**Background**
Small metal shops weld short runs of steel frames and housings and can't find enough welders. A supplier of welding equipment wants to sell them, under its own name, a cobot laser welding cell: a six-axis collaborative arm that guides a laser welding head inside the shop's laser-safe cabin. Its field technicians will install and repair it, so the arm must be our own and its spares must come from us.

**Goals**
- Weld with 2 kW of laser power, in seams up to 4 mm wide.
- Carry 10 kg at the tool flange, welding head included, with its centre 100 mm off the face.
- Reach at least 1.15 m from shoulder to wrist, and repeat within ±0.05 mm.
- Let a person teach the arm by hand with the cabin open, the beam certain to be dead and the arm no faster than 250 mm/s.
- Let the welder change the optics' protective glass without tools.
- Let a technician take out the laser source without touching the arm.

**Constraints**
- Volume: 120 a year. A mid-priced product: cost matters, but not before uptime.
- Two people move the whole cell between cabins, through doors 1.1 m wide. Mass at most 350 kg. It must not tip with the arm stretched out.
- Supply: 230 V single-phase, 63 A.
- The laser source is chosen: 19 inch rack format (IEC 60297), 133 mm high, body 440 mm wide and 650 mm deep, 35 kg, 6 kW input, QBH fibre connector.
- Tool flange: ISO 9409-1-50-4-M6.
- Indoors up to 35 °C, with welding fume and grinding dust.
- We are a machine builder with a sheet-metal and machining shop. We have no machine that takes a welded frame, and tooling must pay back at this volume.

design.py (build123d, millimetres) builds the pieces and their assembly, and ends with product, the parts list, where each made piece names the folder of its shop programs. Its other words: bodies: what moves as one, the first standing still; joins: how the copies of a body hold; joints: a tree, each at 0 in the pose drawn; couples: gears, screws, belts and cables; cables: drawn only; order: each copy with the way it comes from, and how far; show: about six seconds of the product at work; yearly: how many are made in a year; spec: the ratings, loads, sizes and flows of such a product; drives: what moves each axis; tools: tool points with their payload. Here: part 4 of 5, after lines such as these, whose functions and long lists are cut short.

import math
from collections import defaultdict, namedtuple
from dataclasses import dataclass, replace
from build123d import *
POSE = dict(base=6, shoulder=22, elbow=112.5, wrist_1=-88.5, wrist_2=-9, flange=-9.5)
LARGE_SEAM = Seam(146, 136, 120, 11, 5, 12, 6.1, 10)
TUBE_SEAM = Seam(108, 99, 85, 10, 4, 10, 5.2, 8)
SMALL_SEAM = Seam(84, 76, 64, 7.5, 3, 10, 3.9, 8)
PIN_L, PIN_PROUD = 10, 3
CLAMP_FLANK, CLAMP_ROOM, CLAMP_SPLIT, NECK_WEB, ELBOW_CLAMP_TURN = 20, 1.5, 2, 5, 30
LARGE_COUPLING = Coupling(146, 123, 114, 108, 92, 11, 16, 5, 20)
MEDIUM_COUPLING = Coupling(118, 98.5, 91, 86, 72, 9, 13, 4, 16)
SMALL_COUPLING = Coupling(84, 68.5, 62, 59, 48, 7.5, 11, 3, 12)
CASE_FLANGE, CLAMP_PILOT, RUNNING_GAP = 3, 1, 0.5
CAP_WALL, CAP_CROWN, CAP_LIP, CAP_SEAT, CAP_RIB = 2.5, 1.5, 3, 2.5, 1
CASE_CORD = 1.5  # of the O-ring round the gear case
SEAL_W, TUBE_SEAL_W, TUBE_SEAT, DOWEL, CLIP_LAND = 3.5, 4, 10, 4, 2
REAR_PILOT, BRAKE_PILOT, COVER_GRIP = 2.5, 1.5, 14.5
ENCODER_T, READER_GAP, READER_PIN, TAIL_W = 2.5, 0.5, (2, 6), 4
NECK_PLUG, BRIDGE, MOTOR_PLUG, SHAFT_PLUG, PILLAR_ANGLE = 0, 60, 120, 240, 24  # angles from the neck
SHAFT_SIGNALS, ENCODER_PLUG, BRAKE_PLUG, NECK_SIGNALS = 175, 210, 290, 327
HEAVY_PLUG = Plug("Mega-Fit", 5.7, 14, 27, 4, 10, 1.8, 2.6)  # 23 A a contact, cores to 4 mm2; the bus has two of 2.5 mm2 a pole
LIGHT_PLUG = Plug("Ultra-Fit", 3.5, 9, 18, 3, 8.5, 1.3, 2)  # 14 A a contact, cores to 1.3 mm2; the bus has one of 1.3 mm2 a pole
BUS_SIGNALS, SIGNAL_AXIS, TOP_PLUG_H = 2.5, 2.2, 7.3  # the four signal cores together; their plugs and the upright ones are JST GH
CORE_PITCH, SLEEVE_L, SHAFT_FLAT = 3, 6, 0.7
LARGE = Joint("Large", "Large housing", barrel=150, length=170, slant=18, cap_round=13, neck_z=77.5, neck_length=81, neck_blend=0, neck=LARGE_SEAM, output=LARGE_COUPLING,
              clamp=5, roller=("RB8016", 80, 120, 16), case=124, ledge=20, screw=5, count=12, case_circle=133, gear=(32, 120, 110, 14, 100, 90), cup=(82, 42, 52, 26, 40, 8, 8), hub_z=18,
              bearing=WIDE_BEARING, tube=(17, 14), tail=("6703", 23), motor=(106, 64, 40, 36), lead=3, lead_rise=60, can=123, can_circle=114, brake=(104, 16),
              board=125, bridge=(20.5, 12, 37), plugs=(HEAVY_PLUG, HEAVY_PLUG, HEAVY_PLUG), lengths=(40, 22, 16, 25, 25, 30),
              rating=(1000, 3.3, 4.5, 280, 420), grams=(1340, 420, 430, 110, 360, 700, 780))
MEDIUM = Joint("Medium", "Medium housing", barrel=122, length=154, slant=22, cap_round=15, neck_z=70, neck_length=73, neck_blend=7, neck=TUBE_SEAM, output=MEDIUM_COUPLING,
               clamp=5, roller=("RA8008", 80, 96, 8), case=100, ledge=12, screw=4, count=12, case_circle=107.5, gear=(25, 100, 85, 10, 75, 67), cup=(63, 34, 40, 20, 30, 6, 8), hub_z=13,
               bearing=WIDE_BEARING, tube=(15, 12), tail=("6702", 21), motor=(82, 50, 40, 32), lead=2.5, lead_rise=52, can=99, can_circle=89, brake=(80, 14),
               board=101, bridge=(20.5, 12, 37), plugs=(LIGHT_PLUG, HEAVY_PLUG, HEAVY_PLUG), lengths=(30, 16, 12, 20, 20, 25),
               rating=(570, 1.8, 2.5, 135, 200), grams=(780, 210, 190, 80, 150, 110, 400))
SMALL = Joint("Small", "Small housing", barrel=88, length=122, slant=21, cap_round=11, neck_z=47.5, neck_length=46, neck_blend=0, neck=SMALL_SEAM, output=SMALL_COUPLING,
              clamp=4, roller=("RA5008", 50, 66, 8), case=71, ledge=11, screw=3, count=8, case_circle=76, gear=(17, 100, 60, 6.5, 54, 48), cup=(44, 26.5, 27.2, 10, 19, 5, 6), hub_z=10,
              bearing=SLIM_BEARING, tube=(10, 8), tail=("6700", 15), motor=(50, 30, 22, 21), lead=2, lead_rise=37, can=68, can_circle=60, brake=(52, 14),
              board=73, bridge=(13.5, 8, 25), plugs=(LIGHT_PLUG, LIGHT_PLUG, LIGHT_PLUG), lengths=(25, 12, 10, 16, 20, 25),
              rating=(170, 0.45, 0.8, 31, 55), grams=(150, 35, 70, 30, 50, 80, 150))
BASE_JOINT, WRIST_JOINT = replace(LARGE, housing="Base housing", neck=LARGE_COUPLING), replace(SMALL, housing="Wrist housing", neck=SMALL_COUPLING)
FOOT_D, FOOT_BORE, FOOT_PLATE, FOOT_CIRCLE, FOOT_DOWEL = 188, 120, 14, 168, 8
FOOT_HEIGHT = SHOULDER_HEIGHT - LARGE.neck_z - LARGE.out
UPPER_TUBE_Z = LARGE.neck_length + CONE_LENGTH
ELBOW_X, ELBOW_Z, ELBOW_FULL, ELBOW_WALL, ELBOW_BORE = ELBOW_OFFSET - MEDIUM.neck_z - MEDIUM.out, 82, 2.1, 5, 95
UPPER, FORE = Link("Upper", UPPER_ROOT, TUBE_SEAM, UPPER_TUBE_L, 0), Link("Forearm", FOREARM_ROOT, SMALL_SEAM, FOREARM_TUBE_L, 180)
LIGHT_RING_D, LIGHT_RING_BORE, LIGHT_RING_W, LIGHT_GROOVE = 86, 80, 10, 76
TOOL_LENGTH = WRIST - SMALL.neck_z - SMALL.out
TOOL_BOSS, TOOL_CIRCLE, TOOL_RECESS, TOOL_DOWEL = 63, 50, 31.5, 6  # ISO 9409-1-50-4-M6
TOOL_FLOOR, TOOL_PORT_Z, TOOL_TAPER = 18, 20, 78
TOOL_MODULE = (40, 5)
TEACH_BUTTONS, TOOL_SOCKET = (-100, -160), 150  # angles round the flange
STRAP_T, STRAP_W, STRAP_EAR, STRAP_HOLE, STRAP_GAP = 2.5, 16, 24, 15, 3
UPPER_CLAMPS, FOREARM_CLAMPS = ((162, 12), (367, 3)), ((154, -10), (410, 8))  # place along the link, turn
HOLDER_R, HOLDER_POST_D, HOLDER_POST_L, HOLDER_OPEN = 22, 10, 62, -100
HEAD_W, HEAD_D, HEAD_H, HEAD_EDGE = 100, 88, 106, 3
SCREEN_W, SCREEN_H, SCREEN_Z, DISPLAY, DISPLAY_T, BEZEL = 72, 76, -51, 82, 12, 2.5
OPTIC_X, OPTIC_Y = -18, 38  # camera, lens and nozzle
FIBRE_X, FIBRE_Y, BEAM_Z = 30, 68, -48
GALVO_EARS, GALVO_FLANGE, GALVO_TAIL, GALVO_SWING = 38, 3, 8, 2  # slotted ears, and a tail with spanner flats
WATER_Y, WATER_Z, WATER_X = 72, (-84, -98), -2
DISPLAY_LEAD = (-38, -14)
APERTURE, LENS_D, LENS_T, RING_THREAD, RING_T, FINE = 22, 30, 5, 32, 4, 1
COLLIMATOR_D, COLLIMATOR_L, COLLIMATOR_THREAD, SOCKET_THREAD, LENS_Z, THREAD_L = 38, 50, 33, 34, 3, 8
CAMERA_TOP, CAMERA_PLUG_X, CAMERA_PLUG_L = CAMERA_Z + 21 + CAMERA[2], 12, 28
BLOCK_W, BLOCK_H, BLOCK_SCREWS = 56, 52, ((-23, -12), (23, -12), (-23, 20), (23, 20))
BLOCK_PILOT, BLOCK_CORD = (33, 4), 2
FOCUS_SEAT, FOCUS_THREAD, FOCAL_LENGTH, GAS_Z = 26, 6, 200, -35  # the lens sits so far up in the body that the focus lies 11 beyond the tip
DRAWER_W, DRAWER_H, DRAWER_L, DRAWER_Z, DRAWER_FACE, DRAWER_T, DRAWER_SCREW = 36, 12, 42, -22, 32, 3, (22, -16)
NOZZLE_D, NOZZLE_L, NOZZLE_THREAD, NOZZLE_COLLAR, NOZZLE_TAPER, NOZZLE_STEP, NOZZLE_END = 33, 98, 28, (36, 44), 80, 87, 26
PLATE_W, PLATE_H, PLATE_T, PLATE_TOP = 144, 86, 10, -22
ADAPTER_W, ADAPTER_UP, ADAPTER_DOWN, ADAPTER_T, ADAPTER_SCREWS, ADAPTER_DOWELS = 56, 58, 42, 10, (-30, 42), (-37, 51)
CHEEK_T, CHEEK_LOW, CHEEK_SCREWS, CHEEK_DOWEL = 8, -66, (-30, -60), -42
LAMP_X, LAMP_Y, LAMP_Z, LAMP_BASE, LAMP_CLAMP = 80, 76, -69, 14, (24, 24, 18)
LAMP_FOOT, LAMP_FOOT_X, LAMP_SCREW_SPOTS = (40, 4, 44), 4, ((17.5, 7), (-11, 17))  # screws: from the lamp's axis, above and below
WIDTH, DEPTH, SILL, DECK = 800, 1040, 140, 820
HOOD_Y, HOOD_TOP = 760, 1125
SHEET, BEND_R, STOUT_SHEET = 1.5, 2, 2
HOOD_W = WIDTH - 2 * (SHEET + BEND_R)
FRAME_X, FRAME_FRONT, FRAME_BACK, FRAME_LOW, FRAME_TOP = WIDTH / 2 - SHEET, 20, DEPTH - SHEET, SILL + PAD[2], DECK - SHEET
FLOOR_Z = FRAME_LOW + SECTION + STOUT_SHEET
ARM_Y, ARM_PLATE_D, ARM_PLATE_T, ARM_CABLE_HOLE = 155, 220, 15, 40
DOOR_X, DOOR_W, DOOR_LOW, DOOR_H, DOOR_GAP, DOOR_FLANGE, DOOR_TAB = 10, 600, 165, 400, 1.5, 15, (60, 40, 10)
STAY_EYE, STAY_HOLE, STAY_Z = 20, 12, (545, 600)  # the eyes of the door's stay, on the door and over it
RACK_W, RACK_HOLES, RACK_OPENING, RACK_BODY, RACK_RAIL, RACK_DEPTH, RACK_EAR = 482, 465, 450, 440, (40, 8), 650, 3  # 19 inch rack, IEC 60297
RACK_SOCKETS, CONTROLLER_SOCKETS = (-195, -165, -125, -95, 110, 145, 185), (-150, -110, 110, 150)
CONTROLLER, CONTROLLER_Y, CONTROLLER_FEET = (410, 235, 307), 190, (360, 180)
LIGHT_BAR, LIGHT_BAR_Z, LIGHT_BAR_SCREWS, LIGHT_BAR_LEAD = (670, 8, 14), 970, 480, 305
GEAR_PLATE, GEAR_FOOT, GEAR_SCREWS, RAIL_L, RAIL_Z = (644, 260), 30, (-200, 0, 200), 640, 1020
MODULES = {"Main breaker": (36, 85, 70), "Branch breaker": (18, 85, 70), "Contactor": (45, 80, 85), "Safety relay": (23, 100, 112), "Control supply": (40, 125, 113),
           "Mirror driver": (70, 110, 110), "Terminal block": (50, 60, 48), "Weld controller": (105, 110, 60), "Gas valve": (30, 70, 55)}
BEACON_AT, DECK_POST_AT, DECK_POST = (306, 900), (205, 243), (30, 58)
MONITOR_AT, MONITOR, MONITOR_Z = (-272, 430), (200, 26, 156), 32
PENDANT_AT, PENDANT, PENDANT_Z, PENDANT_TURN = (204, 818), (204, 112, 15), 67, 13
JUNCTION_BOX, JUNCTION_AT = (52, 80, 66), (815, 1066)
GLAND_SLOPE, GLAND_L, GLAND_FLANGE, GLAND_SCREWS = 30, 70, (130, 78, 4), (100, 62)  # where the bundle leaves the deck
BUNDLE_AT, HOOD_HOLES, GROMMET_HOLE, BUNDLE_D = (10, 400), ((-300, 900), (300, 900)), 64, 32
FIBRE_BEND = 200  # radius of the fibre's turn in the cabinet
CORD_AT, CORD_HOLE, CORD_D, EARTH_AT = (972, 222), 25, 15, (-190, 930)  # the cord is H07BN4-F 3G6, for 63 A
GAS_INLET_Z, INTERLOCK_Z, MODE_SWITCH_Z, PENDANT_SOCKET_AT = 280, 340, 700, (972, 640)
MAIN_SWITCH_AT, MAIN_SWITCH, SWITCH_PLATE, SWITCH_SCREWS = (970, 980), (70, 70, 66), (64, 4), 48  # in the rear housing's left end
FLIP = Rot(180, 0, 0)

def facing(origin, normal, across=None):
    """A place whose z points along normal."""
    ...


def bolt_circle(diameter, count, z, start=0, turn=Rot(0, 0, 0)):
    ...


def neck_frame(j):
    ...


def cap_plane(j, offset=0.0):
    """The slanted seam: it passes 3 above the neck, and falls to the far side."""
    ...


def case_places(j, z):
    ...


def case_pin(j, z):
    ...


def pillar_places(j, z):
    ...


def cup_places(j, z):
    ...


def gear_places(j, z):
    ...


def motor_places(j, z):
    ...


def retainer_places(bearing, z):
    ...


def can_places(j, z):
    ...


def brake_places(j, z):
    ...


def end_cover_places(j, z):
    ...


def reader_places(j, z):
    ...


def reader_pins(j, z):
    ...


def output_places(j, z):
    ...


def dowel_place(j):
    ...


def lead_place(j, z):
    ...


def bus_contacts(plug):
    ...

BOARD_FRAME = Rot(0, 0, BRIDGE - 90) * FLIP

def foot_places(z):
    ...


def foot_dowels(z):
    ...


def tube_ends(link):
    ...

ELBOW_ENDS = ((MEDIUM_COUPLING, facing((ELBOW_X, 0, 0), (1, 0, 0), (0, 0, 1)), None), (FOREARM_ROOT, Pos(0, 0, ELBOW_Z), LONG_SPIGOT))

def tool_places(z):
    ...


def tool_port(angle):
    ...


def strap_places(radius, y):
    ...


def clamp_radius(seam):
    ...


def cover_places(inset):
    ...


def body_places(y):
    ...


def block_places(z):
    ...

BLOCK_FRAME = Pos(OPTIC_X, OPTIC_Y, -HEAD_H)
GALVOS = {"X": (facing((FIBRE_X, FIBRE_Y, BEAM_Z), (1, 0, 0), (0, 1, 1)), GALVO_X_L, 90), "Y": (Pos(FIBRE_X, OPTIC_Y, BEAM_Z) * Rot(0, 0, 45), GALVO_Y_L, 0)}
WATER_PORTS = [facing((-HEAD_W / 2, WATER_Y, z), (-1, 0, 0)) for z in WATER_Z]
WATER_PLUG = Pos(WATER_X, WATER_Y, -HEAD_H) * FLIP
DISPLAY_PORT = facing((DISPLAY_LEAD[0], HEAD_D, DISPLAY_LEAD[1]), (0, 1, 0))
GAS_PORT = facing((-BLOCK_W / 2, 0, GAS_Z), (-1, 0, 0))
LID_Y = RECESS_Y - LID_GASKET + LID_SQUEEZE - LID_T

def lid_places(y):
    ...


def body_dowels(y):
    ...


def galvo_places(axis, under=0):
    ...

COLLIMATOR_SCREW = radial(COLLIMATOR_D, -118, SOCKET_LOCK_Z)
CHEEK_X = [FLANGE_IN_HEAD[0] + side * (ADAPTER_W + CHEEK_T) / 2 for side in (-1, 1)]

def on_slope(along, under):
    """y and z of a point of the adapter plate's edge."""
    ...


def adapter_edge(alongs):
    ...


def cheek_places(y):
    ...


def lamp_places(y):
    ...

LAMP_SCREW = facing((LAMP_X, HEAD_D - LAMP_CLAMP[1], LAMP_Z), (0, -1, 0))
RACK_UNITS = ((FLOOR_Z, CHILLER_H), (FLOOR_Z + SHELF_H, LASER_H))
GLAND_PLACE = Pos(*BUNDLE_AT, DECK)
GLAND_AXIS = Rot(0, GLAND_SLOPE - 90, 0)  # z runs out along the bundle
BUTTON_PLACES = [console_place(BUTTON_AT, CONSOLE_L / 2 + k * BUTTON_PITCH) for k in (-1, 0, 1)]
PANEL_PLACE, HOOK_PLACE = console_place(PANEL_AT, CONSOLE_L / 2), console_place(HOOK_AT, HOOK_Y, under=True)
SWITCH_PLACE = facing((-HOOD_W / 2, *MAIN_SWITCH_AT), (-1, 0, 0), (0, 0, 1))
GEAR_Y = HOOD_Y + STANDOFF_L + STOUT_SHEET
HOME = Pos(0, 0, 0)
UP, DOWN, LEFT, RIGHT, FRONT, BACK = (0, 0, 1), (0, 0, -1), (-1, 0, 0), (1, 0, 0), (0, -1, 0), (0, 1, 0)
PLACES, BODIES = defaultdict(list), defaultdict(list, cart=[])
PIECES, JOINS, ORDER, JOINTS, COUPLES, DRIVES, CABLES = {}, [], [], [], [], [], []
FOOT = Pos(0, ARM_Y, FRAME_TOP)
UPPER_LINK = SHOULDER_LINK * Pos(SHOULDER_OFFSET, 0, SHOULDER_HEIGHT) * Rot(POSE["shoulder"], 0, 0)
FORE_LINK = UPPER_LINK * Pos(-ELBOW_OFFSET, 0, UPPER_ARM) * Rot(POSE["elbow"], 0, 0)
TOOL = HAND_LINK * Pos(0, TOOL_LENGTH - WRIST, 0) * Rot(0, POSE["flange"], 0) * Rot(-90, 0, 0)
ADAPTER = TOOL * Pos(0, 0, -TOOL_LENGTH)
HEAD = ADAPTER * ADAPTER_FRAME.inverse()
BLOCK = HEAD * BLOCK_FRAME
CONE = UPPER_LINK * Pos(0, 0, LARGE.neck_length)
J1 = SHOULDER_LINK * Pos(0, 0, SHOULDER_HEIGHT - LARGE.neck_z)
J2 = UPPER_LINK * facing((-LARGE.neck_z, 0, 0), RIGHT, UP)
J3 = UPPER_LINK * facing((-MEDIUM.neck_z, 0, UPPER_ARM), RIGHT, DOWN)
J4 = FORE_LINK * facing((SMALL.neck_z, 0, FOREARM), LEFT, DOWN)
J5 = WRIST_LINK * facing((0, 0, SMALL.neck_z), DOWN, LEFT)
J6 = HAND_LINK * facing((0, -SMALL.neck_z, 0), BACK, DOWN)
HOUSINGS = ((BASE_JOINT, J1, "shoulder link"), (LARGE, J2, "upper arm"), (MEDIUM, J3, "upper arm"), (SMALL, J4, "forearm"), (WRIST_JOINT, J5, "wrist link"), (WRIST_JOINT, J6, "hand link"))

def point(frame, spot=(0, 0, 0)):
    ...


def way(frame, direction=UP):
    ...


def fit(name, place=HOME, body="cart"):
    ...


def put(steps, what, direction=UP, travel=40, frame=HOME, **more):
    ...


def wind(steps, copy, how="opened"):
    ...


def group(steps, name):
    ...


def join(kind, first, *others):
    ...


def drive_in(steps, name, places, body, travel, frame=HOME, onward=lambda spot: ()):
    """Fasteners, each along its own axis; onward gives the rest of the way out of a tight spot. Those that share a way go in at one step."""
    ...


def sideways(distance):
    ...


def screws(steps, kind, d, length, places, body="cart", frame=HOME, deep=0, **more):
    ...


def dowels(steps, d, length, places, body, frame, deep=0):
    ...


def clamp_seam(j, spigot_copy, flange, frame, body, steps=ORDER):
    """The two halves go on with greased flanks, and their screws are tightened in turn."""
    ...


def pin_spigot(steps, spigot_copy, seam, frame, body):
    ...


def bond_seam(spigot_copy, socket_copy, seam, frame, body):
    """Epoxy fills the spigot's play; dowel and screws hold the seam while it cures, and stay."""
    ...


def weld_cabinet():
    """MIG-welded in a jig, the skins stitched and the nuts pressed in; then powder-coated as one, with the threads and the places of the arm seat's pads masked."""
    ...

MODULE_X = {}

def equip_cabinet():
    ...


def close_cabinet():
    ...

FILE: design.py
# ---------------------------------------------------------------- Arm
def build_joint(name, j, frame, socket, link, other, ends, speed, housing_moves=False, sense=1):
    """One joint, built aside. frame is the housing's, socket the mouth of the output flange; link carries the housing and other the output.

    All screws are set in thread locker. Each bolted face holds the brake's torque by friction, and dowels clock case and output flange.
    Only stator and rotor are bonded for good: encoder rings, brake hub and wave generator are press fits that a puller draws.
    The gear goes together in its maker's order: the round cup in its bearing, the ring gear over it, and last the wave generator, turned slowly by the motor as it enters.
    """
    rotor_body, out, n = f"{name} rotor", socket * Pos(0, 0, j.out), j.name
    far = j.length + 40

    def fixed(piece, place=HOME):
        return fit(f"{n} {piece}", frame * place, link)

    def spinning(piece, place=HOME):
        return fit(f"{n} {piece}", frame * place, rotor_body)

    def output(piece):
        return fit(f"{n} {piece}", out, other)

    def bearing(steps, z, direction):
        rings = [fit(f"Bearing {j.bearing.name} {side} ring", frame * Pos(0, 0, z), body) for side, body in (("inner", rotor_body), ("outer", link))]
        return put(steps, rings, direction, far, frame)

    steps = group(ORDER, f"{name} shaft")
    shaft = put(steps, spinning("rotor shaft"))
    rotor = put(steps, spinning("rotor"), UP, far, frame)
    join("glue", shaft, rotor)

    steps = group(ORDER, f"{name} hub")
    hub = put(steps, output("output hub"))
    tube = put(steps, output("output tube"), UP, 30, out)
    join("press", hub, tube)
    cup = put(steps, output("flexspline"), UP, far, out)
    screws(steps, "Cap screw", j.cup[5], j.lengths[2], cup_places(j, j.hub_z + j.cup_boss), other, out, j.cup[1])
    join("press", hub, *dowels(steps, DOWEL, 10, [dowel_place(j) * Pos(0, 0, 6) * FLIP], other, out))

    steps = group(ORDER, f"{name} motor")
    motor_case = put(steps, fixed("motor case"))
    stator = put(steps, fixed("stator"), UP, far, frame)
    inner, _ = bearing(steps, j.front_z, DOWN)
    retainer = put(steps, fit(f"Bearing {j.bearing.name} retainer", frame * Pos(0, 0, j.front_z), link), DOWN, 40, frame)
    screws(steps, "Countersunk screw", 3, 10, retainer_places(j.bearing, j.seal_z), link, frame, 20)
    join("press", retainer, put(steps, fixed("shaft seal"), DOWN, 40, frame))
    put(steps, f"@{name} shaft", UP, far, frame)
    rear_inner, _ = bearing(steps, j.rear_z, UP)
    put(steps, fit(f"Bearing {j.bearing.name} wave washer", frame * Pos(0, 0, j.rear_z + j.bearing.width), link), UP, far, frame)
    rear = put(steps, fixed("rear flange"), UP, far, frame)
    screws(steps, "Cap screw", 3, 12, can_places(j, j.cover_z - 3.5), link, frame, 4)
    join("press", rear, put(steps, fixed("lead sleeve", lead_place(j, j.brake_z)), UP, 15, frame))
    wave = put(steps, spinning("wave generator"), DOWN, far, frame)
    wind(steps, fit(f"Circlip {j.shaft_seat}", frame * Pos(0, 0, j.cam_z), rotor_body))
    join("press", wave, put(steps, spinning("tube seal"), DOWN, far, frame))
    brake, disc = put(steps, [fixed("brake"), spinning("brake disc")], UP, far, frame)
    screws(steps, "Countersunk screw", 3, j.lengths[4], brake_places(j, j.brake_end), link, frame)
    motor_ring = put(steps, spinning("motor encoder ring"), UP, 20, frame)
    join("press", brake, *dowels(steps, *READER_PIN, reader_pins(j, j.reader_z - READER_PIN[1]), link, frame))
    put(steps, fixed("encoder reader"), UP, 20, frame)
    screws(steps, "Button screw", 3, 6, reader_places(j, j.reader_z), link, frame)
    join("glue", motor_case, stator)
    join("press", shaft, inner, rear_inner, disc, motor_ring, wave)  # the flats carry the torque

    steps = group(ORDER, f"{name} cartridge")
    put(steps, fixed("gear case"))
    put(steps, f"@{name} hub", DOWN, far, frame)
    put(steps, [output("roller inner ring"), fixed("roller outer ring")], DOWN, 30, frame)
    ring_gear = put(steps, fixed("ring gear"), UP, far, frame)
    screws(steps, "Cap screw", j.screw, j.lengths[1], gear_places(j, j.wall_z), link, frame)
    put(steps, f"@{name} motor", UP, far, frame)
    screws(steps, "Cap screw", 3, j.lengths[5], motor_places(j, j.flute_z), link, frame, j.cover_z - j.flute_z)
    join("press", tube, put(steps, output("output encoder ring"), UP, 20, out))
    join("press", tube, put(steps, [output("tail inner ring"), fixed("tail outer ring")], UP, 20, frame)[0])
    cover = put(steps, fixed("end cover"), UP, 40, frame)
    screws(steps, "Cap screw", 3, 20, end_cover_places(j, j.cover_z + COVER_GRIP), link, frame, 8)
    wind(steps, fixed("case seal", Pos(0, 0, j.groove_z + 0.66 * CASE_CORD)))

    steps = group(ORDER, name)
    housing = put(steps, fit(j.housing, frame, link))
    join("press", housing, *dowels(steps, j.screw, PIN_L, [case_pin(j, j.ledge + PIN_L - PIN_PROUD)], link, frame, j.ledge))
    put(steps, f"@{name} cartridge", DOWN, far, frame)
    clamp = put(steps, fixed("clamp ring"), DOWN, 20, frame)
    screws(steps, "Countersunk screw", j.screw, j.lengths[0], case_places(j, -CASE_FLANGE - j.clamp), link, frame)
    join("press", clamp, put(steps, fixed("output seal"), DOWN, 20, frame))
    flange = put(steps, output("output flange"), DOWN, 30, out)
    screws(steps, "Cap screw", j.screw + 1, j.lengths[3], output_places(j, j.output_floor), other, out)
    join("glue", cover, put(steps, fixed("gap pad", Rot(0, 0, BRIDGE)), UP, 20, frame))
    put(steps, fixed("drive board", Pos(0, 0, j.board_top) * BOARD_FRAME), UP, 40, frame)
    drive_in(steps, "High pillar", pillar_places(j, j.board_top), link, 30, frame)

    on, moves = (other, link) if housing_moves else (link, other)
    JOINTS.append({"name": name, "type": "hinge", "on": on, "moves": moves, "at": point(frame), "axis": way(frame) * sense, "range": [end - POSE[name.replace(" ", "_")] for end in ends]})
    JOINTS.append({"name": rotor_body, "type": "hinge", "on": link, "moves": rotor_body, "at": point(frame), "axis": way(frame) * sense})
    ratio = j.gear[1]  # the ring gear stands in the case and the cup is the output
    COUPLES.append({"follows": rotor_body, "drive": name, "ratio": ratio if housing_moves else -ratio, "between": [wave, ring_gear if housing_moves else cup], "unit": True})
    DRIVES.append({"joint": name, "by": [stator, rotor], "rated": j.rating[3], "peak": j.rating[4], "speed": speed, "brake": True})
    return housing, flange


def close_joint(j, frame, link):
    """The caps go on last, once the bus has been plugged in."""
    put(ORDER, fit(f"{j.name} cap gasket", frame * cap_plane(j).location, link), UP, j.length - cap_plane(j).origin.Z + j.barrel / 5, frame)
    put(ORDER, fit(f"{j.name} cap", frame, link), UP, j.length - cap_plane(j).origin.Z + j.barrel / 5, frame)
    screws(ORDER, "Button screw", 3, 8, pillar_places(j, j.cap_z + CAP_SEAT), link, frame, 8)


def cable(d, finish, *runs):
    """Each run is a body, a frame and points in it, with or without a heading."""
    stops = [(body, point(frame, p[:3]), way(frame, p[3:]) if p[3:] else None) for body, frame, points in runs for p in points]
    through = []
    for k, (body, here, heading) in enumerate(stops):
        if heading is None:
            heading = sum(((b[1] - a[1]).normalized() for a, b in zip(stops[max(k - 1, 0):k + 1], stops[max(k, 1):k + 2])), Vector())
        through.append([body, [round(v, 2) for v in here], [round(v, 4) for v in heading.normalized()]])
    CABLES.append({"d": d, "finish": finish, "through": through})


def tube_clamp(size, seam, frame, body, holder=None):
    """Two straps on a rubber liner. The outer one may carry a holder for the hose bundle, shut (0) or swung open by an angle."""
    radius, top = clamp_radius(seam), clamp_radius(seam) + STRAP_T + HOLDER_POST_L
    liner, name = wind(ORDER, fit(f"{size} liner", frame, body)), f"{size} clamp {len(PLACES[f'{size} liner'])}"
    steps = group(ORDER, name)
    outer = put(steps, fit(f"{size} strap", frame, body))
    if holder is not None:
        eye = frame * Pos(0, top + HOLDER_R + STRAP_T, 0)
        post = put(steps, fit("Holder post", frame * facing((0, top - HOLDER_POST_L, 0), BACK), body), BACK, 20, frame)
        join("weld", post, outer, put(steps, fit("Holder strap", eye * Rot(0, 0, 180), body), BACK, 20, frame))  # TIG
    put(ORDER, f"@{name}", BACK, 70, frame)
    inner = put(ORDER, fit(f"{size} strap", frame * Rot(0, 0, 180), body), FRONT, 70, frame)
    join("clamp", liner, outer, inner)
    join("press", liner, f"{size} tube-1")  # a rubber strip that the straps squeeze onto the tube
    screws(ORDER, "Cap screw", 6, 20, strap_places(radius, STRAP_GAP + STRAP_T), body, frame, onward=sideways(60))
    drive_in(ORDER, "Nut", [place * FLIP for place in strap_places(radius, -STRAP_GAP - STRAP_T)], body, 12, frame)
    if holder is not None:
        hinge = HOLDER_R + STRAP_HOLE
        lid, steps = eye * Pos(-hinge, 0, 0) * Rot(0, holder, 0) * Pos(hinge, 0, 0), group(ORDER, f"{name} lid")
        join("weld", put(steps, fit("Holder strap", lid, body)), put(steps, fit("Strap nut", lid * facing((0, HOLDER_R + STRAP_T, 0), BACK), body), BACK, 20, frame))
        put(ORDER, f"@{name} lid", BACK, 30, frame)
        bolts = 1 if holder else 2
        screws(ORDER, "Cap screw", 6, 12, strap_places(HOLDER_R, STRAP_T)[:bolts], body, eye)
        drive_in(ORDER, "Nut", [place * FLIP for place in strap_places(HOLDER_R, -STRAP_T)[:bolts]], body, 8, eye, sideways(80))
        return eye


def tube_link(link, frame, body, spigot_copy, joint, housing):
    """A tube on the spigot at frame, with the next joint's neck in its far end."""
    (root, near), (tip, far) = tube_ends(link)
    tube = put(ORDER, fit(f"{link.name} tube", frame, body), UP, 30, frame)
    bond_seam(spigot_copy, tube, root, frame * near, body)
    put(ORDER, f"@{joint}", UP, 20, frame)
    bond_seam(housing, tube, tip, frame * far, body)
    for seam, end in tube_ends(link):
        join("press", tube, wind(ORDER, fit(f"{link.name} band", frame * end * Pos(0, 0, seam.inset), body)))  # stretched over the screw heads


def build_arm():
    foot_top, elbow_end = FOOT * Pos(0, 0, FOOT_HEIGHT), FORE_LINK * ELBOW_ENDS[0][1]
    necks = [frame * neck_frame(j) for frame, j in ((J1, LARGE), (J5, SMALL), (J6, SMALL))]
    # Ranges count from the upright arm: the 350 degrees of shoulder and wrist 1 are -85 to 265 from the level one. The controller's zones keep the arm off the cabinet.
    base, base_output = build_joint("base", BASE_JOINT, J1, foot_top, "shoulder link", "cart", (-360, 360), 120, housing_moves=True)
    shoulder, shoulder_output = build_joint("shoulder", LARGE, J2, necks[0], "upper arm", "shoulder link", (-175, 175), 120, housing_moves=True)
    elbow, elbow_output = build_joint("elbow", MEDIUM, J3, elbow_end, "upper arm", "forearm", (-175, 175), 180)
    wrist_1, wrist_1_output = build_joint("wrist 1", SMALL, J4, necks[1], "forearm", "wrist link", (-175, 175), 180, sense=-1)
    wrist_2, wrist_2_output = build_joint("wrist 2", WRIST_JOINT, J5, necks[2], "wrist link", "hand link", (-360, 360), 180, sense=-1)
    wrist_3, wrist_3_output = build_joint("flange", WRIST_JOINT, J6, TOOL, "hand link", "head", (-360, 360), 180)

    steps = group(ORDER, "foot")
    foot = put(steps, fit("Base foot", FOOT))
    round_pin, diamond_pin = foot_dowels(FOOT_PLATE - 24)
    join("press", foot, *dowels(steps, FOOT_DOWEL, 24, [round_pin], "cart", FOOT), *drive_in(steps, "Diamond pin", [diamond_pin], "cart", 26, FOOT))
    pin_spigot(steps, foot, LARGE_COUPLING, foot_top, "cart")
    put(ORDER, "@foot")
    screws(ORDER, "Cap screw", 10, 25, foot_places(FOOT_PLATE), frame=FOOT)
    steps = group(ORDER, "base and shoulder")
    put(steps, "@base")
    pin_spigot(steps, base, LARGE_COUPLING, necks[0], "shoulder link")
    put(steps, "@shoulder", UP, 20, necks[0])
    clamp_seam(LARGE, base, shoulder_output, necks[0], "shoulder link", steps)
    put(ORDER, "@base and shoulder", UP, 20)
    clamp_seam(LARGE, foot, base_output, foot_top, "cart")
    cone = put(ORDER, fit("Arm cone", CONE, "upper arm"), UP, 20, CONE)
    bond_seam(shoulder, cone, LARGE_SEAM, CONE, "upper arm")
    tube_link(UPPER, UPPER_LINK * Pos(0, 0, UPPER_TUBE_Z), "upper arm", cone, "elbow", elbow)
    steps = group(ORDER, "bend")
    bend = put(steps, fit("Elbow", FORE_LINK, "forearm"))
    pin_spigot(steps, bend, MEDIUM_COUPLING, elbow_end, "forearm")
    put(ORDER, "@bend", DOWN, 20, elbow_end)
    clamp_seam(MEDIUM, bend, elbow_output, elbow_end * Rot(0, 0, ELBOW_CLAMP_TURN), "forearm")
    tube_link(FORE, FORE_LINK * Pos(0, 0, ELBOW_Z), "forearm", bend, "wrist 1", wrist_1)
    for name, housing, output, frame, body in (("wrist 2", wrist_2, wrist_1_output, necks[1], "wrist link"), ("flange", wrist_3, wrist_2_output, necks[2], "hand link")):
        steps = group(ORDER, f"pinned {name}")
        put(steps, f"@{name}")
        pin_spigot(steps, housing, SMALL_COUPLING, frame, body)
        put(ORDER, f"@pinned {name}", DOWN, 20, frame)
        clamp_seam(SMALL, housing, output, frame, body)
    steps = group(ORDER, "tool flange")
    flange = put(steps, fit("Tool flange", TOOL, "head"))
    join("glue", flange, put(steps, fit("Tool module", TOOL, "head"), UP, 45, TOOL))
    join("glue", flange, wind(steps, fit("Light strip", TOOL, "head"), "wound"))
    join("glue", flange, put(steps, fit("Light ring", TOOL, "head"), UP, 25, TOOL))
    drive_in(steps, "Teach button", [tool_port(angle) for angle in TEACH_BUTTONS], "head", 15, TOOL)
    drive_in(steps, "Tool socket", [tool_port(TOOL_SOCKET)], "head", 15, TOOL)
    pin_spigot(steps, flange, SMALL_COUPLING, TOOL, "head")
    put(ORDER, "@tool flange", DOWN, 20, TOOL)
    clamp_seam(SMALL, flange, wrist_3_output, TOOL, "head")
    for housing in HOUSINGS:
        close_joint(*housing)
    for z, turn in UPPER_CLAMPS:
        tube_clamp("Upper", TUBE_SEAM, UPPER_LINK * Pos(0, 0, z) * Rot(0, 0, 180 + turn), "upper arm")
    return [tube_clamp("Forearm", SMALL_SEAM, FORE_LINK * Pos(0, 0, z) * Rot(0, 0, turn), "forearm", swing) for (z, turn), swing in zip(FOREARM_CLAMPS, (0, HOLDER_OPEN))]


# ---------------------------------------------------------------- Head
NOZZLE = BLOCK * Pos(0, 0, -BLOCK_H)
WOBBLE = round(math.degrees(2.5 / FOCAL_LENGTH / 2), 2)  # the mirrors' swing for a seam 5 wide; more than twice this would strike the nozzle, so the controller shuts the beam

def build_head():
    def head(name, place=HOME):
        return fit(name, HEAD * place, "head")

    def block(name, place=HOME):
        return fit(name, BLOCK * place, "head")

    steps = group(ORDER, "adapter")
    adapter = put(steps, fit("Adapter plate", ADAPTER, "head"))
    join("press", adapter, *dowels(steps, TOOL_DOWEL, 14, [Pos(0, -TOOL_CIRCLE / 2, -8)], "head", ADAPTER))
    join("press", adapter, *dowels(steps, 3, PIN_L, [place * Pos(0, 0, -6) for place in adapter_edge(ADAPTER_DOWELS)], "head", ADAPTER))
    put(ORDER, "@adapter", DOWN, 20, ADAPTER)
    screws(ORDER, "Cap screw", 6, 20, tool_places(-ADAPTER_T), "head", ADAPTER)
    for side, x in zip((-1, 1), CHEEK_X):
        steps = group(ORDER, f"cheek {side + 2}")
        join("press", put(steps, head("Wedge cheek", Pos(x, 0, 0))), *dowels(steps, DOWEL, PIN_L, [facing((x, HEAD_D + PLATE_T + 6, CHEEK_DOWEL), FRONT)], "head", HEAD))
        put(ORDER, f"@cheek {side + 2}", (side, 0, 0), 20, HEAD)
        screws(ORDER, "Cap screw", 4, 16, [facing((x + side * CHEEK_T / 2, *on_slope(along, ADAPTER_T / 2)), (side, 0, 0)) for along in ADAPTER_SCREWS], "head", HEAD)
    steps = group(ORDER, "head plate")
    join("press", put(steps, head("Head plate")), *dowels(steps, DOWEL, PIN_L, [place * FLIP for place in body_dowels(HEAD_D + 6)], "head", HEAD))
    put(ORDER, "@head plate", FRONT, 20, HEAD)
    screws(ORDER, "Cap screw", 4, 12, cheek_places(HEAD_D + 5), "head", HEAD)

    steps = group(ORDER, "drawer")
    drawer = put(steps, block("Window drawer"))
    put(steps, block("Window"), UP, 15, HEAD)
    join("press", drawer, put(steps, block("Window seal"), UP, 15, HEAD))
    steps = group(ORDER, "focus block")
    put(steps, block("Focus block"))
    put(steps, block("Block seal", Pos(0, 0, 0.375 * BLOCK_CORD)), UP, 10, HEAD)
    steps = group(ORDER, "collimator")
    fibre = Pos(FIBRE_X, FIBRE_Y, 0)
    put(steps, head("Collimator tube", fibre))
    put(steps, head("Collimating lens", fibre * Pos(0, 0, LENS_Z)), UP, 60, HEAD)
    put(steps, head("Lens ring", fibre * Pos(0, 0, LENS_Z + LENS_T)), UP, 60, HEAD)
    socket, _ = put(steps, [head("Fibre socket", fibre), head("Twist ring", fibre * Pos(0, 0, COLLIMATOR_L + 20))], UP, 35, HEAD)
    screws(steps, "Set screw", 3, 4, [COLLIMATOR_SCREW], "head", HEAD * fibre)
    steps = group(ORDER, "screen")
    join("glue", put(steps, head("Screen cover")), put(steps, head("Head display"), BACK, 25, HEAD))

    steps = group(ORDER, "welding head")
    body = put(steps, head("Head body"))
    for axis, (frame, *_) in GALVOS.items():
        name = f"mirror {axis.lower()}"
        motor, mirror_copy = put(steps, [head(f"{axis} galvanometer", frame), fit(f"{axis} mirror", HEAD * frame, name)], DOWN, 100, HEAD * frame)
        JOINTS.append({"name": name, "type": "hinge", "on": "head", "moves": name, "at": point(HEAD * frame), "axis": way(HEAD * frame), "range": [-2, 2]})
        DRIVES.append({"joint": name, "by": [motor, mirror_copy], "rated": 0.02, "peak": 0.08, "speed": 3000, "brake": False})
        screws(steps, "Cap screw", 3, 8, galvo_places(axis, GALVO_FLANGE), "head", HEAD)
    join("glue", body, put(steps, head("Beam splitter", facing((OPTIC_X, OPTIC_Y, BEAM_Z), (1, 0, -1), (1, 0, 1))), FRONT, 60, HEAD))
    put(steps, head("Chamber gasket"), FRONT, 20, HEAD)
    put(steps, head("Chamber lid"), FRONT, 20, HEAD)
    screws(steps, "Countersunk screw", 3, 8, lid_places(LID_Y), "head", HEAD, 8)
    put(steps, "@screen", FRONT, 20, HEAD)
    screws(steps, "Countersunk screw", 3, 10, cover_places(0), "head", HEAD)
    join("glue", body, put(steps, head("Screw cover", cover_places(0)[1]), UP, 10, HEAD))
    screws(steps, "Set screw", 6, 5, [WATER_PLUG], "head", HEAD)  # stainless, in thread sealant
    PIECES["Set screw M6x5"].update(material="stainless steel 316", finish="stainless steel")
    join("press", body, put(steps, head("Small lead sleeve", DISPLAY_PORT), BACK, 15, HEAD))
    put(steps, block("Focus lens", Pos(0, 0, FOCUS_SEAT - LENS_T)), DOWN, 40, HEAD)
    put(steps, block("Lens ring", Pos(0, 0, FOCUS_SEAT - LENS_T) * FLIP), DOWN, 40, HEAD)
    put(steps, "@focus block", DOWN, 20, HEAD)
    screws(steps, "Cap screw", 4, 40, block_places(20 - BLOCK_H), "head", BLOCK, 20)
    put(steps, "@drawer", FRONT, 60, HEAD)
    drive_in(steps, "Thumb screw", [facing((DRAWER_SCREW[0], -BLOCK_W / 2, DRAWER_SCREW[1]), FRONT)], "head", 12, BLOCK)
    drive_in(steps, "Hose fitting", [*WATER_PORTS, BLOCK_FRAME * GAS_PORT], "head", 10, HEAD)
    put(steps, fit("Nozzle tube", NOZZLE, "head"), DOWN, 15, HEAD)
    put(steps, fit("Nozzle tip", NOZZLE * Pos(0, 0, -NOZZLE_L), "head"), DOWN, 15, HEAD)
    put(steps, "@collimator", UP, 15, HEAD)
    optic = Pos(OPTIC_X, OPTIC_Y, 0)
    put(steps, head("Camera lens", optic), UP, 15, HEAD)
    put(steps, head("Lock ring", optic), UP, 15, HEAD)
    put(steps, [head(f"Camera {part}", optic) for part in ("mount", "body", "back")] + [head("Video plug", optic * Pos(CAMERA_PLUG_X, 0, CAMERA_TOP))], UP, 10, HEAD)
    put(ORDER, "@welding head", FRONT, 30, HEAD)
    screws(ORDER, "Cap screw", 5, 16, body_places(HEAD_D + PLATE_T), "head", HEAD)
    join("press", socket, put(ORDER, head("Fibre plug", fibre), UP, 30, HEAD))  # a slip fit that the socket's twist lock holds
    steps = group(ORDER, "lamp")
    put(steps, head("Gooseneck lamp", Pos(LAMP_X, LAMP_Y, LAMP_Z)))
    put(steps, head("Lamp clamp"), UP, 50, HEAD)
    screws(steps, "Set screw", 4, 5, [LAMP_SCREW], "head", HEAD)
    ORDER.append({"put": ["@lamp"], "path": [way(HEAD, (0, -2, 0)), way(HEAD, (0, 0, -150))]})
    screws(ORDER, "Cap screw", 4, 12, lamp_places(HEAD_D - LAMP_FOOT[1]), "head", HEAD)


weld_cabinet()
equip_cabinet()
HOLDERS = build_arm()
build_head()
close_cabinet()


# ================================================================ Wiring and hoses
def lane(plug, k, pitch):
    """How far core k of the bus lies beside the middle of its plug; core -1 is the signals."""
    return (k - (bus_contacts(plug) - 1) / 2) * pitch


def to_shaft_plug(j, frame, link, other, k):
    """Core k of the bus, from the output flange's mouth through the hollow shaft to its plug."""
    plug, sector = j.plugs[0], frame * Rot(0, 0, SHAFT_PLUG)
    x, y = (-1.5, 0) if k < 0 else (0.8, lane(plug, k, plug.core + 0.2))
    end = (sector, [(j.shaft_pins - reach, lane(plug, k, plug.pitch), j.board_top + plug.axis, *RIGHT) for reach in (plug.reach, plug.mouth)])
    if k < 0:
        end = (frame * Rot(0, 0, SHAFT_SIGNALS), [(j.shaft_signals - reach, 0, j.board_top + SIGNAL_AXIS, *RIGHT) for reach in (10, 3)])
    return [(other, sector, [(x, y, j.output_floor, *UP), (x, y, j.hub_z, *UP)]), (link, sector, [(x, y, j.tube_end - 1, *UP)]), (link, *end)]


def from_neck_plug(j, frame, link, k):
    """Core k of the bus, from its plug down beside the end cover."""
    plug, y = j.plugs[1], lane(j.plugs[1], k, j.plugs[1].pitch)
    start = (frame, [*[(j.neck_pins + reach, y, j.board_top + plug.axis, *RIGHT) for reach in (plug.mouth, plug.reach)], (j.neck_rise, y, j.board_top + plug.axis - 3 * plug.core, *DOWN)])
    if k < 0:
        z, bend = j.board_top + SIGNAL_AXIS, 3 * BUS_SIGNALS
        start = (frame * Rot(0, 0, NECK_SIGNALS), [(j.neck_signals + 3, 0, z, *RIGHT), (j.board / 2 - 1.5, 0, z, *RIGHT), (j.neck_rise + 0.4, 0, j.board_z, *DOWN), (j.neck_rise, 0, j.board_z - bend, *DOWN)])
    return [(link, *start), (link, frame, [(j.neck_rise, lane(plug, k, CORE_PITCH), j.neck_z + j.neck.bore / 2 - 4, *DOWN)])]


def through_neck(j, frame, link, k):
    """On from there, and out along the neck."""
    return [*from_neck_plug(j, frame, link, k), (link, frame, [(j.neck_rise + j.neck.bore / 2 - 4, lane(j.plugs[1], k, CORE_PITCH), j.neck_z, *RIGHT)])]


def slack_turn(j, socket, body, k):
    """A loose turn behind the output flange, which winds and unwinds as the joint turns; from the shaft outward."""
    r, z = 0.38 * j.output.bore - (k + 1) * CORE_PITCH, j.output.depth - 7 - j.screw
    return [(body, socket, [(r / 2, 0, z - 1, *RIGHT), (0.9 * r, r / 2, z - 2, *BACK), (0, r + 2, z - 3, *LEFT), (-r - 2, 0, z - 3, *FRONT), (0, -r, z - 4, *RIGHT)])]


def backward(runs):
    return [(body, frame, [(*p[:3], *[-v for v in p[3:]]) for p in points[::-1]]) for body, frame, points in runs[::-1]]


def module_top(copy, offset=0):
    _, height, depth = MODULES[copy.rpartition("-")[0]]
    return (MODULE_X[copy] + offset, GEAR_Y + 0.45 * depth, RAIL_Z + height / 2)


def module_low(copy, offset=0):
    x, y, z = module_top(copy, offset)
    return (x, y, 2 * RAIL_Z - z)


def wire_arm():
    # The bus runs from board to board as loose, finely stranded PTFE cores, which bear the twist: 48 V and its return in one plug, CAN and both torque-off lines in another.
    # Their contacts are crimped beforehand, pass every bore singly, and click into the plug's housing; a release tool frees them again.
    first, second, third, fourth, fifth, sixth = HOUSINGS
    module_z = TOOL_FLOOR - TOOL_LENGTH + TOOL_MODULE[1]
    for k, colour in enumerate(("grey", "red", "red", "black", "black"), -1):
        core, y = (BUS_SIGNALS if k < 0 else HEAVY_PLUG.core, f"{colour} plastic"), lane(HEAVY_PLUG, k, CORE_PITCH)
        cable(*core, ("cart", HOME, [(DOOR_X, ARM_Y + y, FLOOR_Z + CONTROLLER[2] + 14, *UP), (0, ARM_Y + y, FRAME_TOP, *UP)]),
              *backward(slack_turn(LARGE, FOOT * Pos(0, 0, FOOT_HEIGHT), "cart", k)), *to_shaft_plug(*first, "cart", k))
        cable(*core, *from_neck_plug(*first, k), *backward(slack_turn(LARGE, J1 * neck_frame(LARGE), "shoulder link", k)), *to_shaft_plug(*second, "shoulder link", k))
        cable(*core, *through_neck(*second, k), *backward(through_neck(*third, k)))
    for k, colour in enumerate(("grey", "red", "black"), -1):
        core, y = (BUS_SIGNALS if k < 0 else LIGHT_PLUG.core, f"{colour} plastic"), lane(LIGHT_PLUG, k, CORE_PITCH)
        cable(*core, *backward(to_shaft_plug(*third, "forearm", k)), ("forearm", FORE_LINK, [(0, y, ELBOW_Z, *UP)]), *backward(through_neck(*fourth, k)))
        for near, (j, frame, link) in ((fourth, fifth), (fifth, sixth)):
            cable(*core, *backward(to_shaft_plug(*near, link, k)), *slack_turn(j, frame * neck_frame(j), link, k), *backward(from_neck_plug(j, frame, link, k)))
        cable(*core, *backward(to_shaft_plug(*sixth, "head", k)), *slack_turn(SMALL, TOOL, "head", k), ("head", TOOL, [(14, y, module_z, *DOWN)]))
    for j, frame, link in HOUSINGS:
        plug = j.plugs[2]
        for row, colour, spot in zip((-1, 0, 1), ("red", "white", "black"), bolt_circle(1.2 * j.lead, 3, 0, 240)):  # the motor's three phases, out through the end cover's slot
            x, y = j.lead_radius + spot.position.X, spot.position.Y
            cable(j.lead, f"{colour} plastic", (link, frame * Rot(0, 0, MOTOR_PLUG), [
                (x, y, j.stator_z + j.motor[2], *UP), (x, y, j.brake_z + 1, *UP), (j.lead_rise, row * (j.lead + 0.2), j.board_top + plug.axis - 3 * j.lead, *UP),
                *[(j.motor_pins + reach, row * plug.pitch, j.board_top + plug.axis, *LEFT) for reach in (plug.reach, plug.mouth)]]))
        top, rim, slot = j.board_top + TOP_PLUG_H, j.board / 2 + 1.5, frame * Rot(0, 0, SHAFT_PLUG)
        # Brake, and encoders with thermistor, whose seven cores are drawn as two, simplified. Both leave by another slot and run round the cover to their sockets
        for angle, start, side in ((BRAKE_PLUG, j.brake[0] / 2 - 5, 1), (ENCODER_PLUG, j.encoder / 2 + 2.5, -1)):
            for k, colour in enumerate(("red", "black")):
                y, z = side * (0.8 + 1.4 * k), j.brake_end + 0.7
                cable(1.2, f"{colour} plastic", (link, slot, [(start, y, z, *RIGHT), (j.can / 2 - 1, y, z, *RIGHT)]),
                      *[(link, frame * Rot(0, 0, turn), [(j.can / 2 + 1.5, 0, z + 1.4 * k, 0, side, 0)]) for turn in (SHAFT_PLUG + 10 * side, angle - 10 * side)],
                      (link, frame * Rot(0, 0, angle) * Pos(0, side * (0.7 - 1.4 * k), 0), [(rim, 0, j.board_z - 2, *UP), (rim, 0, j.board_top + 1, *UP), (rim - 6, 0, top + 3, *LEFT), (j.top_plugs, 0, top, *DOWN)]))
    for y, colour in ((-0.7, "red"), (0.7, "black")):
        for angle in (*TEACH_BUTTONS, TOOL_SOCKET):
            cable(1.2, f"{colour} plastic", ("head", TOOL * Rot(0, 0, angle), [(14, y, module_z + 0.6, *RIGHT), *[(r, y, -TOOL_PORT_Z, *RIGHT) for r in (SMALL_COUPLING.bore / 2, SMALL_COUPLING.outer / 2 - 12)]]))
        cable(1.2, f"{colour} plastic", ("head", TOOL, [(LIGHT_GROOVE / 2, y, -LIGHT_RING_W / 2, *LEFT), (SMALL_COUPLING.bore / 2 - 1, y, -LIGHT_RING_W / 2, *LEFT), (17, y, module_z, *DOWN)]))


def wire_head():
    socket_z = COLLIMATOR_L
    sleeve_end, tail = socket_z + 126, GALVO_FLANGE + GALVO_TAIL
    on_deck = DECK + BUNDLE_D / 2 + 2
    # The sleeve holds the fibre, two water hoses, the gas hose and the head's leads; its tightest bends are about 100 mm in radius
    cable(BUNDLE_D, "black fabric",
          ("cart", GLAND_PLACE * GLAND_AXIS, [(0, 0, -GLAND_L, *UP), (0, 0, GLAND_L, *UP)]),
          ("cart", HOME, [(-148, 391, 872), (-246, 374, 853), (-336, 332, 846), (-383, 244, 848), (-397, 144, 846), (-406, 44, 846), (-397, -53, 819), (-335, -123, 791), (-237, -136, 797),
                          (-148, -108, 833), (-71, -104, 894), (-13, -126, 971)]),
          ("forearm", FORE_LINK, [(-46, -322, 386), (-42, -293, 292), (-66, -284, 194), (-89, -263, 99), (-88, -191, 34), (-76, -93, 14), (-57, 4, 25), (-16, 84, 74)]),
          ("forearm", HOLDERS[0], [(0, 0, 0, 0.2, 0.35, 0.9)]), ("forearm", FORE_LINK, [(43, 146, 229), (53, 186, 293)]),
          ("head", HEAD, [(-34, 296, 333), (-11, 222, 340), (16, 150, 327), (FIBRE_X, 92, 278), (FIBRE_X - 2, FIBRE_Y, 205, *DOWN)]))
    wraps = [(FIBRE_X + 1, 96, 284), (FIBRE_X + 1, 86, 269), (FIBRE_X + 1, 78, 253), (FIBRE_X - 1, 72, 234), (FIBRE_X - 3, 69, 215), (FIBRE_X - 5, FIBRE_Y, 195), (FIBRE_X - 6, FIBRE_Y, sleeve_end)]
    for k in range(len(wraps) - 1):  # each turn of tape laps the one before
        cable(41 + 1.5 * k, "black tape", ("head", HEAD, wraps[k:k + 3]))
    tie = facing((-36, 58, 140), (-1, -0.1, -1.4))
    cable(2.5, "black plastic", ("head", tie, [*[tuple(place.position) for place in bolt_circle(19, 8, 0)], (9.5, 0, 0), (12, 16, 0)]))  # a cable tie round the two white hoses
    cable(26, "black fabric", ("cart", HOME, [(-150, 300, on_deck + 10), (-230, 236, on_deck - 4), (-340, 215, on_deck - 4), (-400, 150, on_deck - 2), (-416, 60, on_deck + 2)]))
    nipple_z, camera_z = socket_z + 65, CAMERA_TOP + CAMERA_PLUG_L
    for d, finish, points in (
            (6, "red plastic", [(2, 58, sleeve_end), (-2, 56, 152), (8, 64, 134), (FIBRE_X - 17.5, FIBRE_Y, nipple_z, *DOWN)]),
            (6, "blue plastic", [(42, 62, sleeve_end), (46, 66, 145), (FIBRE_X + 17.5, FIBRE_Y, nipple_z, *DOWN)]),
            (6, "blue plastic", [(10, 72, sleeve_end), (-2, 80, 125), (-20, 92, 60), (-62, 92, -20), (-86, 78, -68), (-HEAD_W / 2 - 13, WATER_Y, WATER_Z[0], *RIGHT)]),
            (6, "white plastic", [(6, 52, sleeve_end), (-34, 62, 138), (-66, 56, 88), (-86, 54, 30), (-88, 60, -40), (-88, 68, -80), (-HEAD_W / 2 - 13, WATER_Y, WATER_Z[1], *RIGHT)]),
            (6, "white plastic", [(4, 46, sleeve_end), (-36, 54, 144), (-70, 46, 90), (-86, 42, 30), (-84, 40, -40), (-80, 38, -118), (OPTIC_X - BLOCK_W / 2 - 13, OPTIC_Y, GAS_Z - HEAD_H, *RIGHT)]),
            (5, "black rubber", [(8, 50, sleeve_end), (OPTIC_X + CAMERA_PLUG_X, OPTIC_Y, camera_z, *DOWN)]),
            (4, "black rubber", [(4, 54, sleeve_end), (-16, 46, 160), (OPTIC_X - CAMERA_PLUG_X, OPTIC_Y, camera_z, *DOWN)]),
            (4, "black rubber", [(8, 80, sleeve_end), (-14, 96, 70), (-58, 84, 0), (-76, 72, -32), (-HEAD_W / 2 - tail, FIBRE_Y, BEAM_Z, *RIGHT)]),
            (4, "black rubber", [(12, 84, sleeve_end), (-6, 104, 60), (-44, 106, -10), (-42, 100, -112), (14, 76, -126), (FIBRE_X, OPTIC_Y + 14, -131), (FIBRE_X, OPTIC_Y, -HEAD_H - tail, *UP)]),
            (2, "red plastic", [(14, 88, sleeve_end), (12, 90, 40), (7, 66, 6), (26, 46, 4), (56, 58, 0), (76, 72, -16), (LAMP_X - 2, LAMP_Y, LAMP_Z + 30, *DOWN)]),
            (2, "black rubber", [(36, 90, sleeve_end), (40, 92, 50), (54, 80, 12), (78, 76, -2), (88, 76, -16), (LAMP_X + 2, LAMP_Y, LAMP_Z + 30, *DOWN)])):
        cable(d, finish, ("head", HEAD, points))
    x, z = DISPLAY_LEAD
    cable(4, "grey plastic", ("head", HEAD, [(x, BEZEL + DISPLAY_T, z, *BACK), (x, HEAD_D + 2, z, *BACK), (x + 4, HEAD_D + 20, z + 22, *UP), (-6, 100, 100), (16, 82, sleeve_end)]))


def leads_through(hole):
    """Place and diameter of each lead in that hole of the deck."""
    mouth = Vector(*HOOD_HOLES[hole], DECK + 25)
    spots = [(Vector(spot) - mouth, lead["d"]) for lead in CABLES for _, spot, _ in lead["through"]]
    return [(spot, d) for spot, d in spots if abs(spot.Z) < 0.1 and spot.length < GROMMET_HOLE / 2]


def wire_cabinet():
    """A lead with several cores is drawn as one cable."""
    free = [[(0, 0), *[(p.position.X, p.position.Y) for p in bolt_circle(29, 6, 0) + bolt_circle(48, 12, 0, 15)]] for _ in HOOD_HOLES]

    def wire(d, finish, *points):
        cable(d, finish, ("cart", HOME, points))

    def down_to(hole, *rest):
        x, y = (centre + offset for centre, offset in zip(HOOD_HOLES[hole], free[hole].pop(0)))
        return [(x, y, DECK + 25, *DOWN), (x, y, DECK - 25, *DOWN), *rest]

    def from_module(copy, offset=0):
        x, y, z = module_low(copy, offset)
        return [(x, y, z, *DOWN), (x, y + 25, z - 60)]

    def to_controller(k):
        x, y, z = DOOR_X + CONTROLLER_SOCKETS[k], CONTROLLER_Y + 60, FLOOR_Z + CONTROLLER[2] + 14
        return [(math.copysign(290, x), 500, 735), (x, y, z + 60, *DOWN), (x, y, z, *DOWN)]

    def to_rack(x, z, side=300):
        return [(side, 720, z + 40), (side, rack_y + 20, z, *FRONT), ((side + x) / 2, rack_y - 65, z, *LEFT), (x, rack_y, z, *BACK)]

    def to_sleeve(k):
        mouth = GLAND_PLACE * GLAND_AXIS * bolt_circle(20, 6, -GLAND_L)[k]
        return [(200 + 8 * k, 520, 715 + 6 * k), (*point(mouth, (0, 0, -40)), *way(mouth)), (*point(mouth), *way(mouth))]

    left, wall_y, rack_y = 36 - WIDTH / 2, CORD_AT[0], DEPTH - RACK_DEPTH - 6
    chiller_z, laser_z = (low + height - 30 for low, height in RACK_UNITS)
    *water, interlock, signals, mains = RACK_SOCKETS

    # Mains. The cord, with its earth core, ends on the first terminal block; the three loads' cords, with theirs, start on the second
    wire(CORD_D, "black rubber", *from_module("Terminal block-1", -12), *down_to(0, (-300, 945, 600, *DOWN), (-306, wall_y, CORD_AT[1] + 70, *DOWN), (left - 16, *CORD_AT, *LEFT), (left - 76, *CORD_AT, *LEFT),
         (-485, 880, 90), (-560, 400, 7.5), (-572, 140, 7.5), (-626, 48, 7.5), (-740, -14, 7.5)))
    for depth, source in ((22, module_low("Terminal block-1", 4)), (46, module_low("Main breaker-1"))):  # to the main switch, and back
        x, y, z = point(SWITCH_PLACE, (-MAIN_SWITCH[0] / 2, 0, -depth))
        wire(12, "black rubber", (*source, *DOWN), ((source[0] + x) / 2 - 8, 850, 874 + depth / 2), (x, 920, 858 + depth / 2, *BACK), (x, y, z, *UP))
    wire(CORD_D, "black rubber", *from_module("Terminal block-2", -14), *down_to(1, *to_rack(mains, laser_z)))
    wire(9, "black rubber", *from_module("Terminal block-2", 2), *down_to(1, *to_rack(mains, chiller_z)))
    wire(9, "black rubber", *from_module("Terminal block-2", 16), *down_to(1, *to_controller(3)))
    wire(5, "green plastic", *from_module("Terminal block-1", 18), (EARTH_AT[0] + 70, EARTH_AT[1] - 30, DECK + 30), (EARTH_AT[0] + 22, EARTH_AT[1], DECK + 3, *LEFT))
    live, control = ("brown", "blue"), ("red", "black")
    stop, motion, beam = "Safety relay-1", "Safety relay-2", "Safety relay-3"
    links = [(5, live, "Main breaker-1", ("Contactor-1", "Branch breaker-1", "Branch breaker-2")), (5, live, "Contactor-1", ("Contactor-2",)), (5, live, "Contactor-2", ("Terminal block-2",)),
             (3, live, "Branch breaker-1", ("Contactor-3",)), (3, live, "Contactor-3", ("Terminal block-2",)), (3, live, "Branch breaker-2", ("Terminal block-2", "Control supply-1", "Mirror driver-1")),
             (5, ("green",), "Terminal block-1", ("Terminal block-2",)), (3, ("green",), "Terminal block-2", ("Control supply-1", "Mirror driver-1")),
             (2, control, "Control supply-1", (stop, "Weld controller-1")), (2, control, stop, (motion, beam)), (2, ("yellow", "yellow"), beam, (motion,)),
             (2, control, "Weld controller-1", ("Contactor-3", "Mirror driver-1", "Gas valve-1")),
             (2, control, beam, ("Contactor-1", "Contactor-2")), (2, ("yellow", "yellow"), beam, ("Contactor-1", "Contactor-2"))]  # the coils, then the mirror contacts
    for row, (d, colours, first, others) in enumerate(links):
        for second in others:
            for side, colour in zip((-1, 1), colours):
                a, b = (Vector(module_top(copy, side * d / 2)) + Vector(0, 1.7 * row - 12, 0) for copy in (first, second))
                wire(d, f"{colour} plastic", (*a, *UP), ((a.X + b.X) / 2, a.Y + 16 + side * d, HOOD_TOP - 26), (*b, *DOWN))

    # Stop circuit, all in two channels: torque-off lines, the laser's interlock, cabin door, mode switch, the pendant's stop and enabling switch, the console's buttons
    wire(5, "yellow plastic", *from_module(motion, -7), *down_to(0, *to_controller(0)))
    wire(5, "yellow plastic", *from_module(beam, 7), *down_to(1, *to_rack(interlock, laser_z, 248)))
    wire(5, "yellow plastic", *from_module(beam, -7), *down_to(0, (-335, 935, INTERLOCK_Z + 50, *DOWN), (left, wall_y, INTERLOCK_Z, *LEFT)))
    for z, relay in ((3, motion), (-3, beam)):
        wire(5, "yellow plastic", *from_module(relay), *down_to(0, (-310 + z, 945, MODE_SWITCH_Z + 30 + z), (left, wall_y, MODE_SWITCH_Z + z, *LEFT)))
    for y, relay, offset in ((-4, stop, -7), (4, motion, 7)):
        socket_y, socket_z = PENDANT_SOCKET_AT
        wire(4, "yellow plastic", *from_module(relay, offset), *down_to(1, (320, 950 + y, socket_z + 55, *DOWN), (-left, socket_y + y, socket_z + 6, *RIGHT)))
    for k, (module, place) in enumerate(zip((stop, stop, "Weld controller-1"), BUTTON_PLACES)):
        cable(4, "yellow plastic", ("cart", HOME, [*from_module(module, 4 * k), *down_to(1, (330 + 6 * k, 420, 720))]), ("cart", place, [(20, 0, -150, *UP), (0, 0, -36, *UP)]))
    # The chiller's contact, shut only while both circuits flow and are cool, lies in series with the laser's interlock
    wire(5, "yellow plastic", (interlock, rack_y, chiller_z, *FRONT), (interlock, rack_y - 45, (chiller_z + laser_z) / 2, *UP), (interlock, rack_y, laser_z - 6, *BACK))

    # Console and signals
    cable(5, "grey plastic", ("cart", HOME, [*from_module("Weld controller-1", 25), *down_to(1, (320, 420, 745))]), ("cart", PANEL_PLACE, [(0, 0, -110, *UP), (0, 0, -28, *UP)]))
    for offset, z in ((40, laser_z), (47, chiller_z)):
        wire(5, "grey plastic", *from_module("Weld controller-1", offset), *down_to(1, *to_rack(signals, z, 274)))
    wire(5, "grey plastic", *from_module("Weld controller-1", -45), *down_to(0, *to_controller(1)))
    for k, (module, offset) in enumerate((("Weld controller-1", -30), ("Mirror driver-1", 0))):
        wire(5, "grey plastic", *from_module(module, offset), *down_to(1, *to_sleeve(k)))
    wire(4, "grey plastic", (*module_top("Weld controller-1", 30), *UP), (255, 850, 1100), (BEACON_AT[0] - 16, BEACON_AT[1], HOOD_TOP - 45), (*BEACON_AT, HOOD_TOP, *UP))
    for x, colour in ((-1.5, "red"), (1.5, "black")):
        wire(2, f"{colour} plastic", *from_module("Control supply-1", 8 + x), (280, 840, 900 + x), *[(LIGHT_BAR_LEAD + x, HOOD_Y + y, LIGHT_BAR_Z, *FRONT) for y in (30, 0)])
    wire(5, "grey plastic", *from_module("Control supply-1", -8), (-310, 890, 930), *[(x - HOOD_W / 2, JUNCTION_AT[0] + 3, JUNCTION_AT[1], *LEFT) for x in (40, 0)])
    wire(5, "black rubber", *[(x - HOOD_W / 2, JUNCTION_AT[0] - 3, JUNCTION_AT[1], *RIGHT) for x in (0, 30)], (-335, 870, 960), *down_to(0, (-200, 760, 740), *to_sleeve(2)))
    wire(6, "grey plastic", (-HOOD_W / 2 - 42, JUNCTION_AT[0] - 20, JUNCTION_AT[1] - JUNCTION_BOX[2] / 2, *DOWN), (-418, 780, 965), (-425, 730, 900), (-360, 580, DECK + 40), (MONITOR_AT[0] - 50, MONITOR_AT[1] + MONITOR[1], DECK + 70, *FRONT))
    wire(7, "black rubber", (PENDANT_AT[0] + 84, PENDANT_AT[1] - PENDANT[1] / 2 + 2, HOOD_TOP + 16, 0.5, -1, -0.3), (318, 738, 1100), (352, 740, 1030), (416, 738, 916), (444, 736, 803), (442, 735, 690), (420, 765, 642),
         (WIDTH / 2 + 9, 870, 632), (WIDTH / 2 + 9, PENDANT_SOCKET_AT[0] - 10, PENDANT_SOCKET_AT[1], *BACK))
    wire(7, "black rubber", (-left, *PENDANT_SOCKET_AT, *LEFT), (335, 900, 660), *to_controller(2))

    # Shielding gas: inlet, valve, sleeve
    wire(6, "white plastic", *from_module("Gas valve-1", -6), *down_to(1, (200, 860, 755), (-200, 860, 755), (-320, 890, 660), (-335, 925, GAS_INLET_Z + 50, *DOWN), (left, wall_y, GAS_INLET_Z, *LEFT)))
    wire(6, "white plastic", *from_module("Gas valve-1", 6), *down_to(1, *to_sleeve(3)))

    # Water: one circuit cools the source; the second, warmer one runs to the sleeve, where two tees part it between fibre plug and head
    for k, colour in enumerate(("blue", "red")):
        wire(12, f"{colour} plastic", (water[k], rack_y, chiller_z, *FRONT), (water[k], rack_y - 62, (chiller_z + laser_z) / 2, *UP), (water[k], rack_y, laser_z, *BACK))
        wire(6, f"{colour} plastic", (water[2 + k], rack_y, chiller_z, *FRONT), (-30, 330 + 10 * k, 550), (120, 290 + 10 * k, 640), (190, 345 + 8 * k, 715), *to_sleeve(4 + k)[1:])
    # The door's stay hangs slack behind the shut door
    eye_y, (low, high) = SHEET + STAY_HOLE, STAY_Z
    wire(2, "stainless steel", (DOOR_X + 4, eye_y, low, *LEFT), (DOOR_X - 20, eye_y + 4, low, *LEFT), (DOOR_X - 50, eye_y + 10, (low + high) / 2, *UP), (DOOR_X - 20, eye_y + 4, high, *RIGHT), (DOOR_X + 4, eye_y, high, *RIGHT))

    # The armoured fibre lies in one slack turn: a quarter circle down from the source, and a half circle, slanted to find room behind the door, up to the gland
    def bend(first, last):
        turns = [math.radians(angle) for angle in range(first, last - 1, -15)]
        return [(0, FIBRE_BEND * math.cos(t), -FIBRE_BEND * math.sin(t), 0, math.sin(t), math.cos(t)) for t in turns]

    mouth, source = GLAND_PLACE * GLAND_AXIS * Pos(0, 0, -GLAND_L), (water[2], rack_y, laser_z)
    x, _, z = point(mouth.inverse(), source)
    slant, level = math.asin(x / (2 * FIBRE_BEND)), mouth * Pos(0, 0, z - FIBRE_BEND)
    cable(8, "yellow plastic", ("cart", HOME, [(*source, *FRONT)]), ("cart", level * Pos(x, FIBRE_BEND * (1 - 2 * math.cos(slant)), 0), bend(270, 180)),
          ("cart", level * Rot(0, 0, math.degrees(slant)) * Pos(0, -FIBRE_BEND, 0), bend(165, 0)), ("cart", mouth, [(0, 0, 0, *UP)]))


wire_arm()
wire_head()
wire_cabinet()


# ================================================================ Materials, finishes and bought parts
BLUE, ARM_BLUE, WHITE, CREAM, SILVER, BLACK = "#17587f paint", "#0a62a0 paint", "#e4e4e2 plastic", "#d9d0c6 paint", "aluminium", "black paint"
ALLOY, CAST_ALLOY, SHEET_STEEL, STEEL, STAINLESS = "aluminium 6061-T6", "aluminium A356", "steel DC01", "mild steel S235", "stainless steel 304"


def made(material, finish, *names, **more):
    for name in names:
        PIECES[name] = {"folder": name.lower().replace(" ", "_"), "material": material, "finish": finish, **more}


def bought(name, what, finish, grams, material=None, **more):
    PIECES[name] = {"bought": what, "finish": finish, "grams": grams, **({"material": material} if material else {}), **more}


def thread(male, d, pitch, start, end):
    ends = [(0, 0, z) if isinstance(z, (int, float)) else z for z in (start, end)]
    return {"male": male, "d": d, "pitch": pitch, "from": list(ends[0]), "to": list(ends[1])}
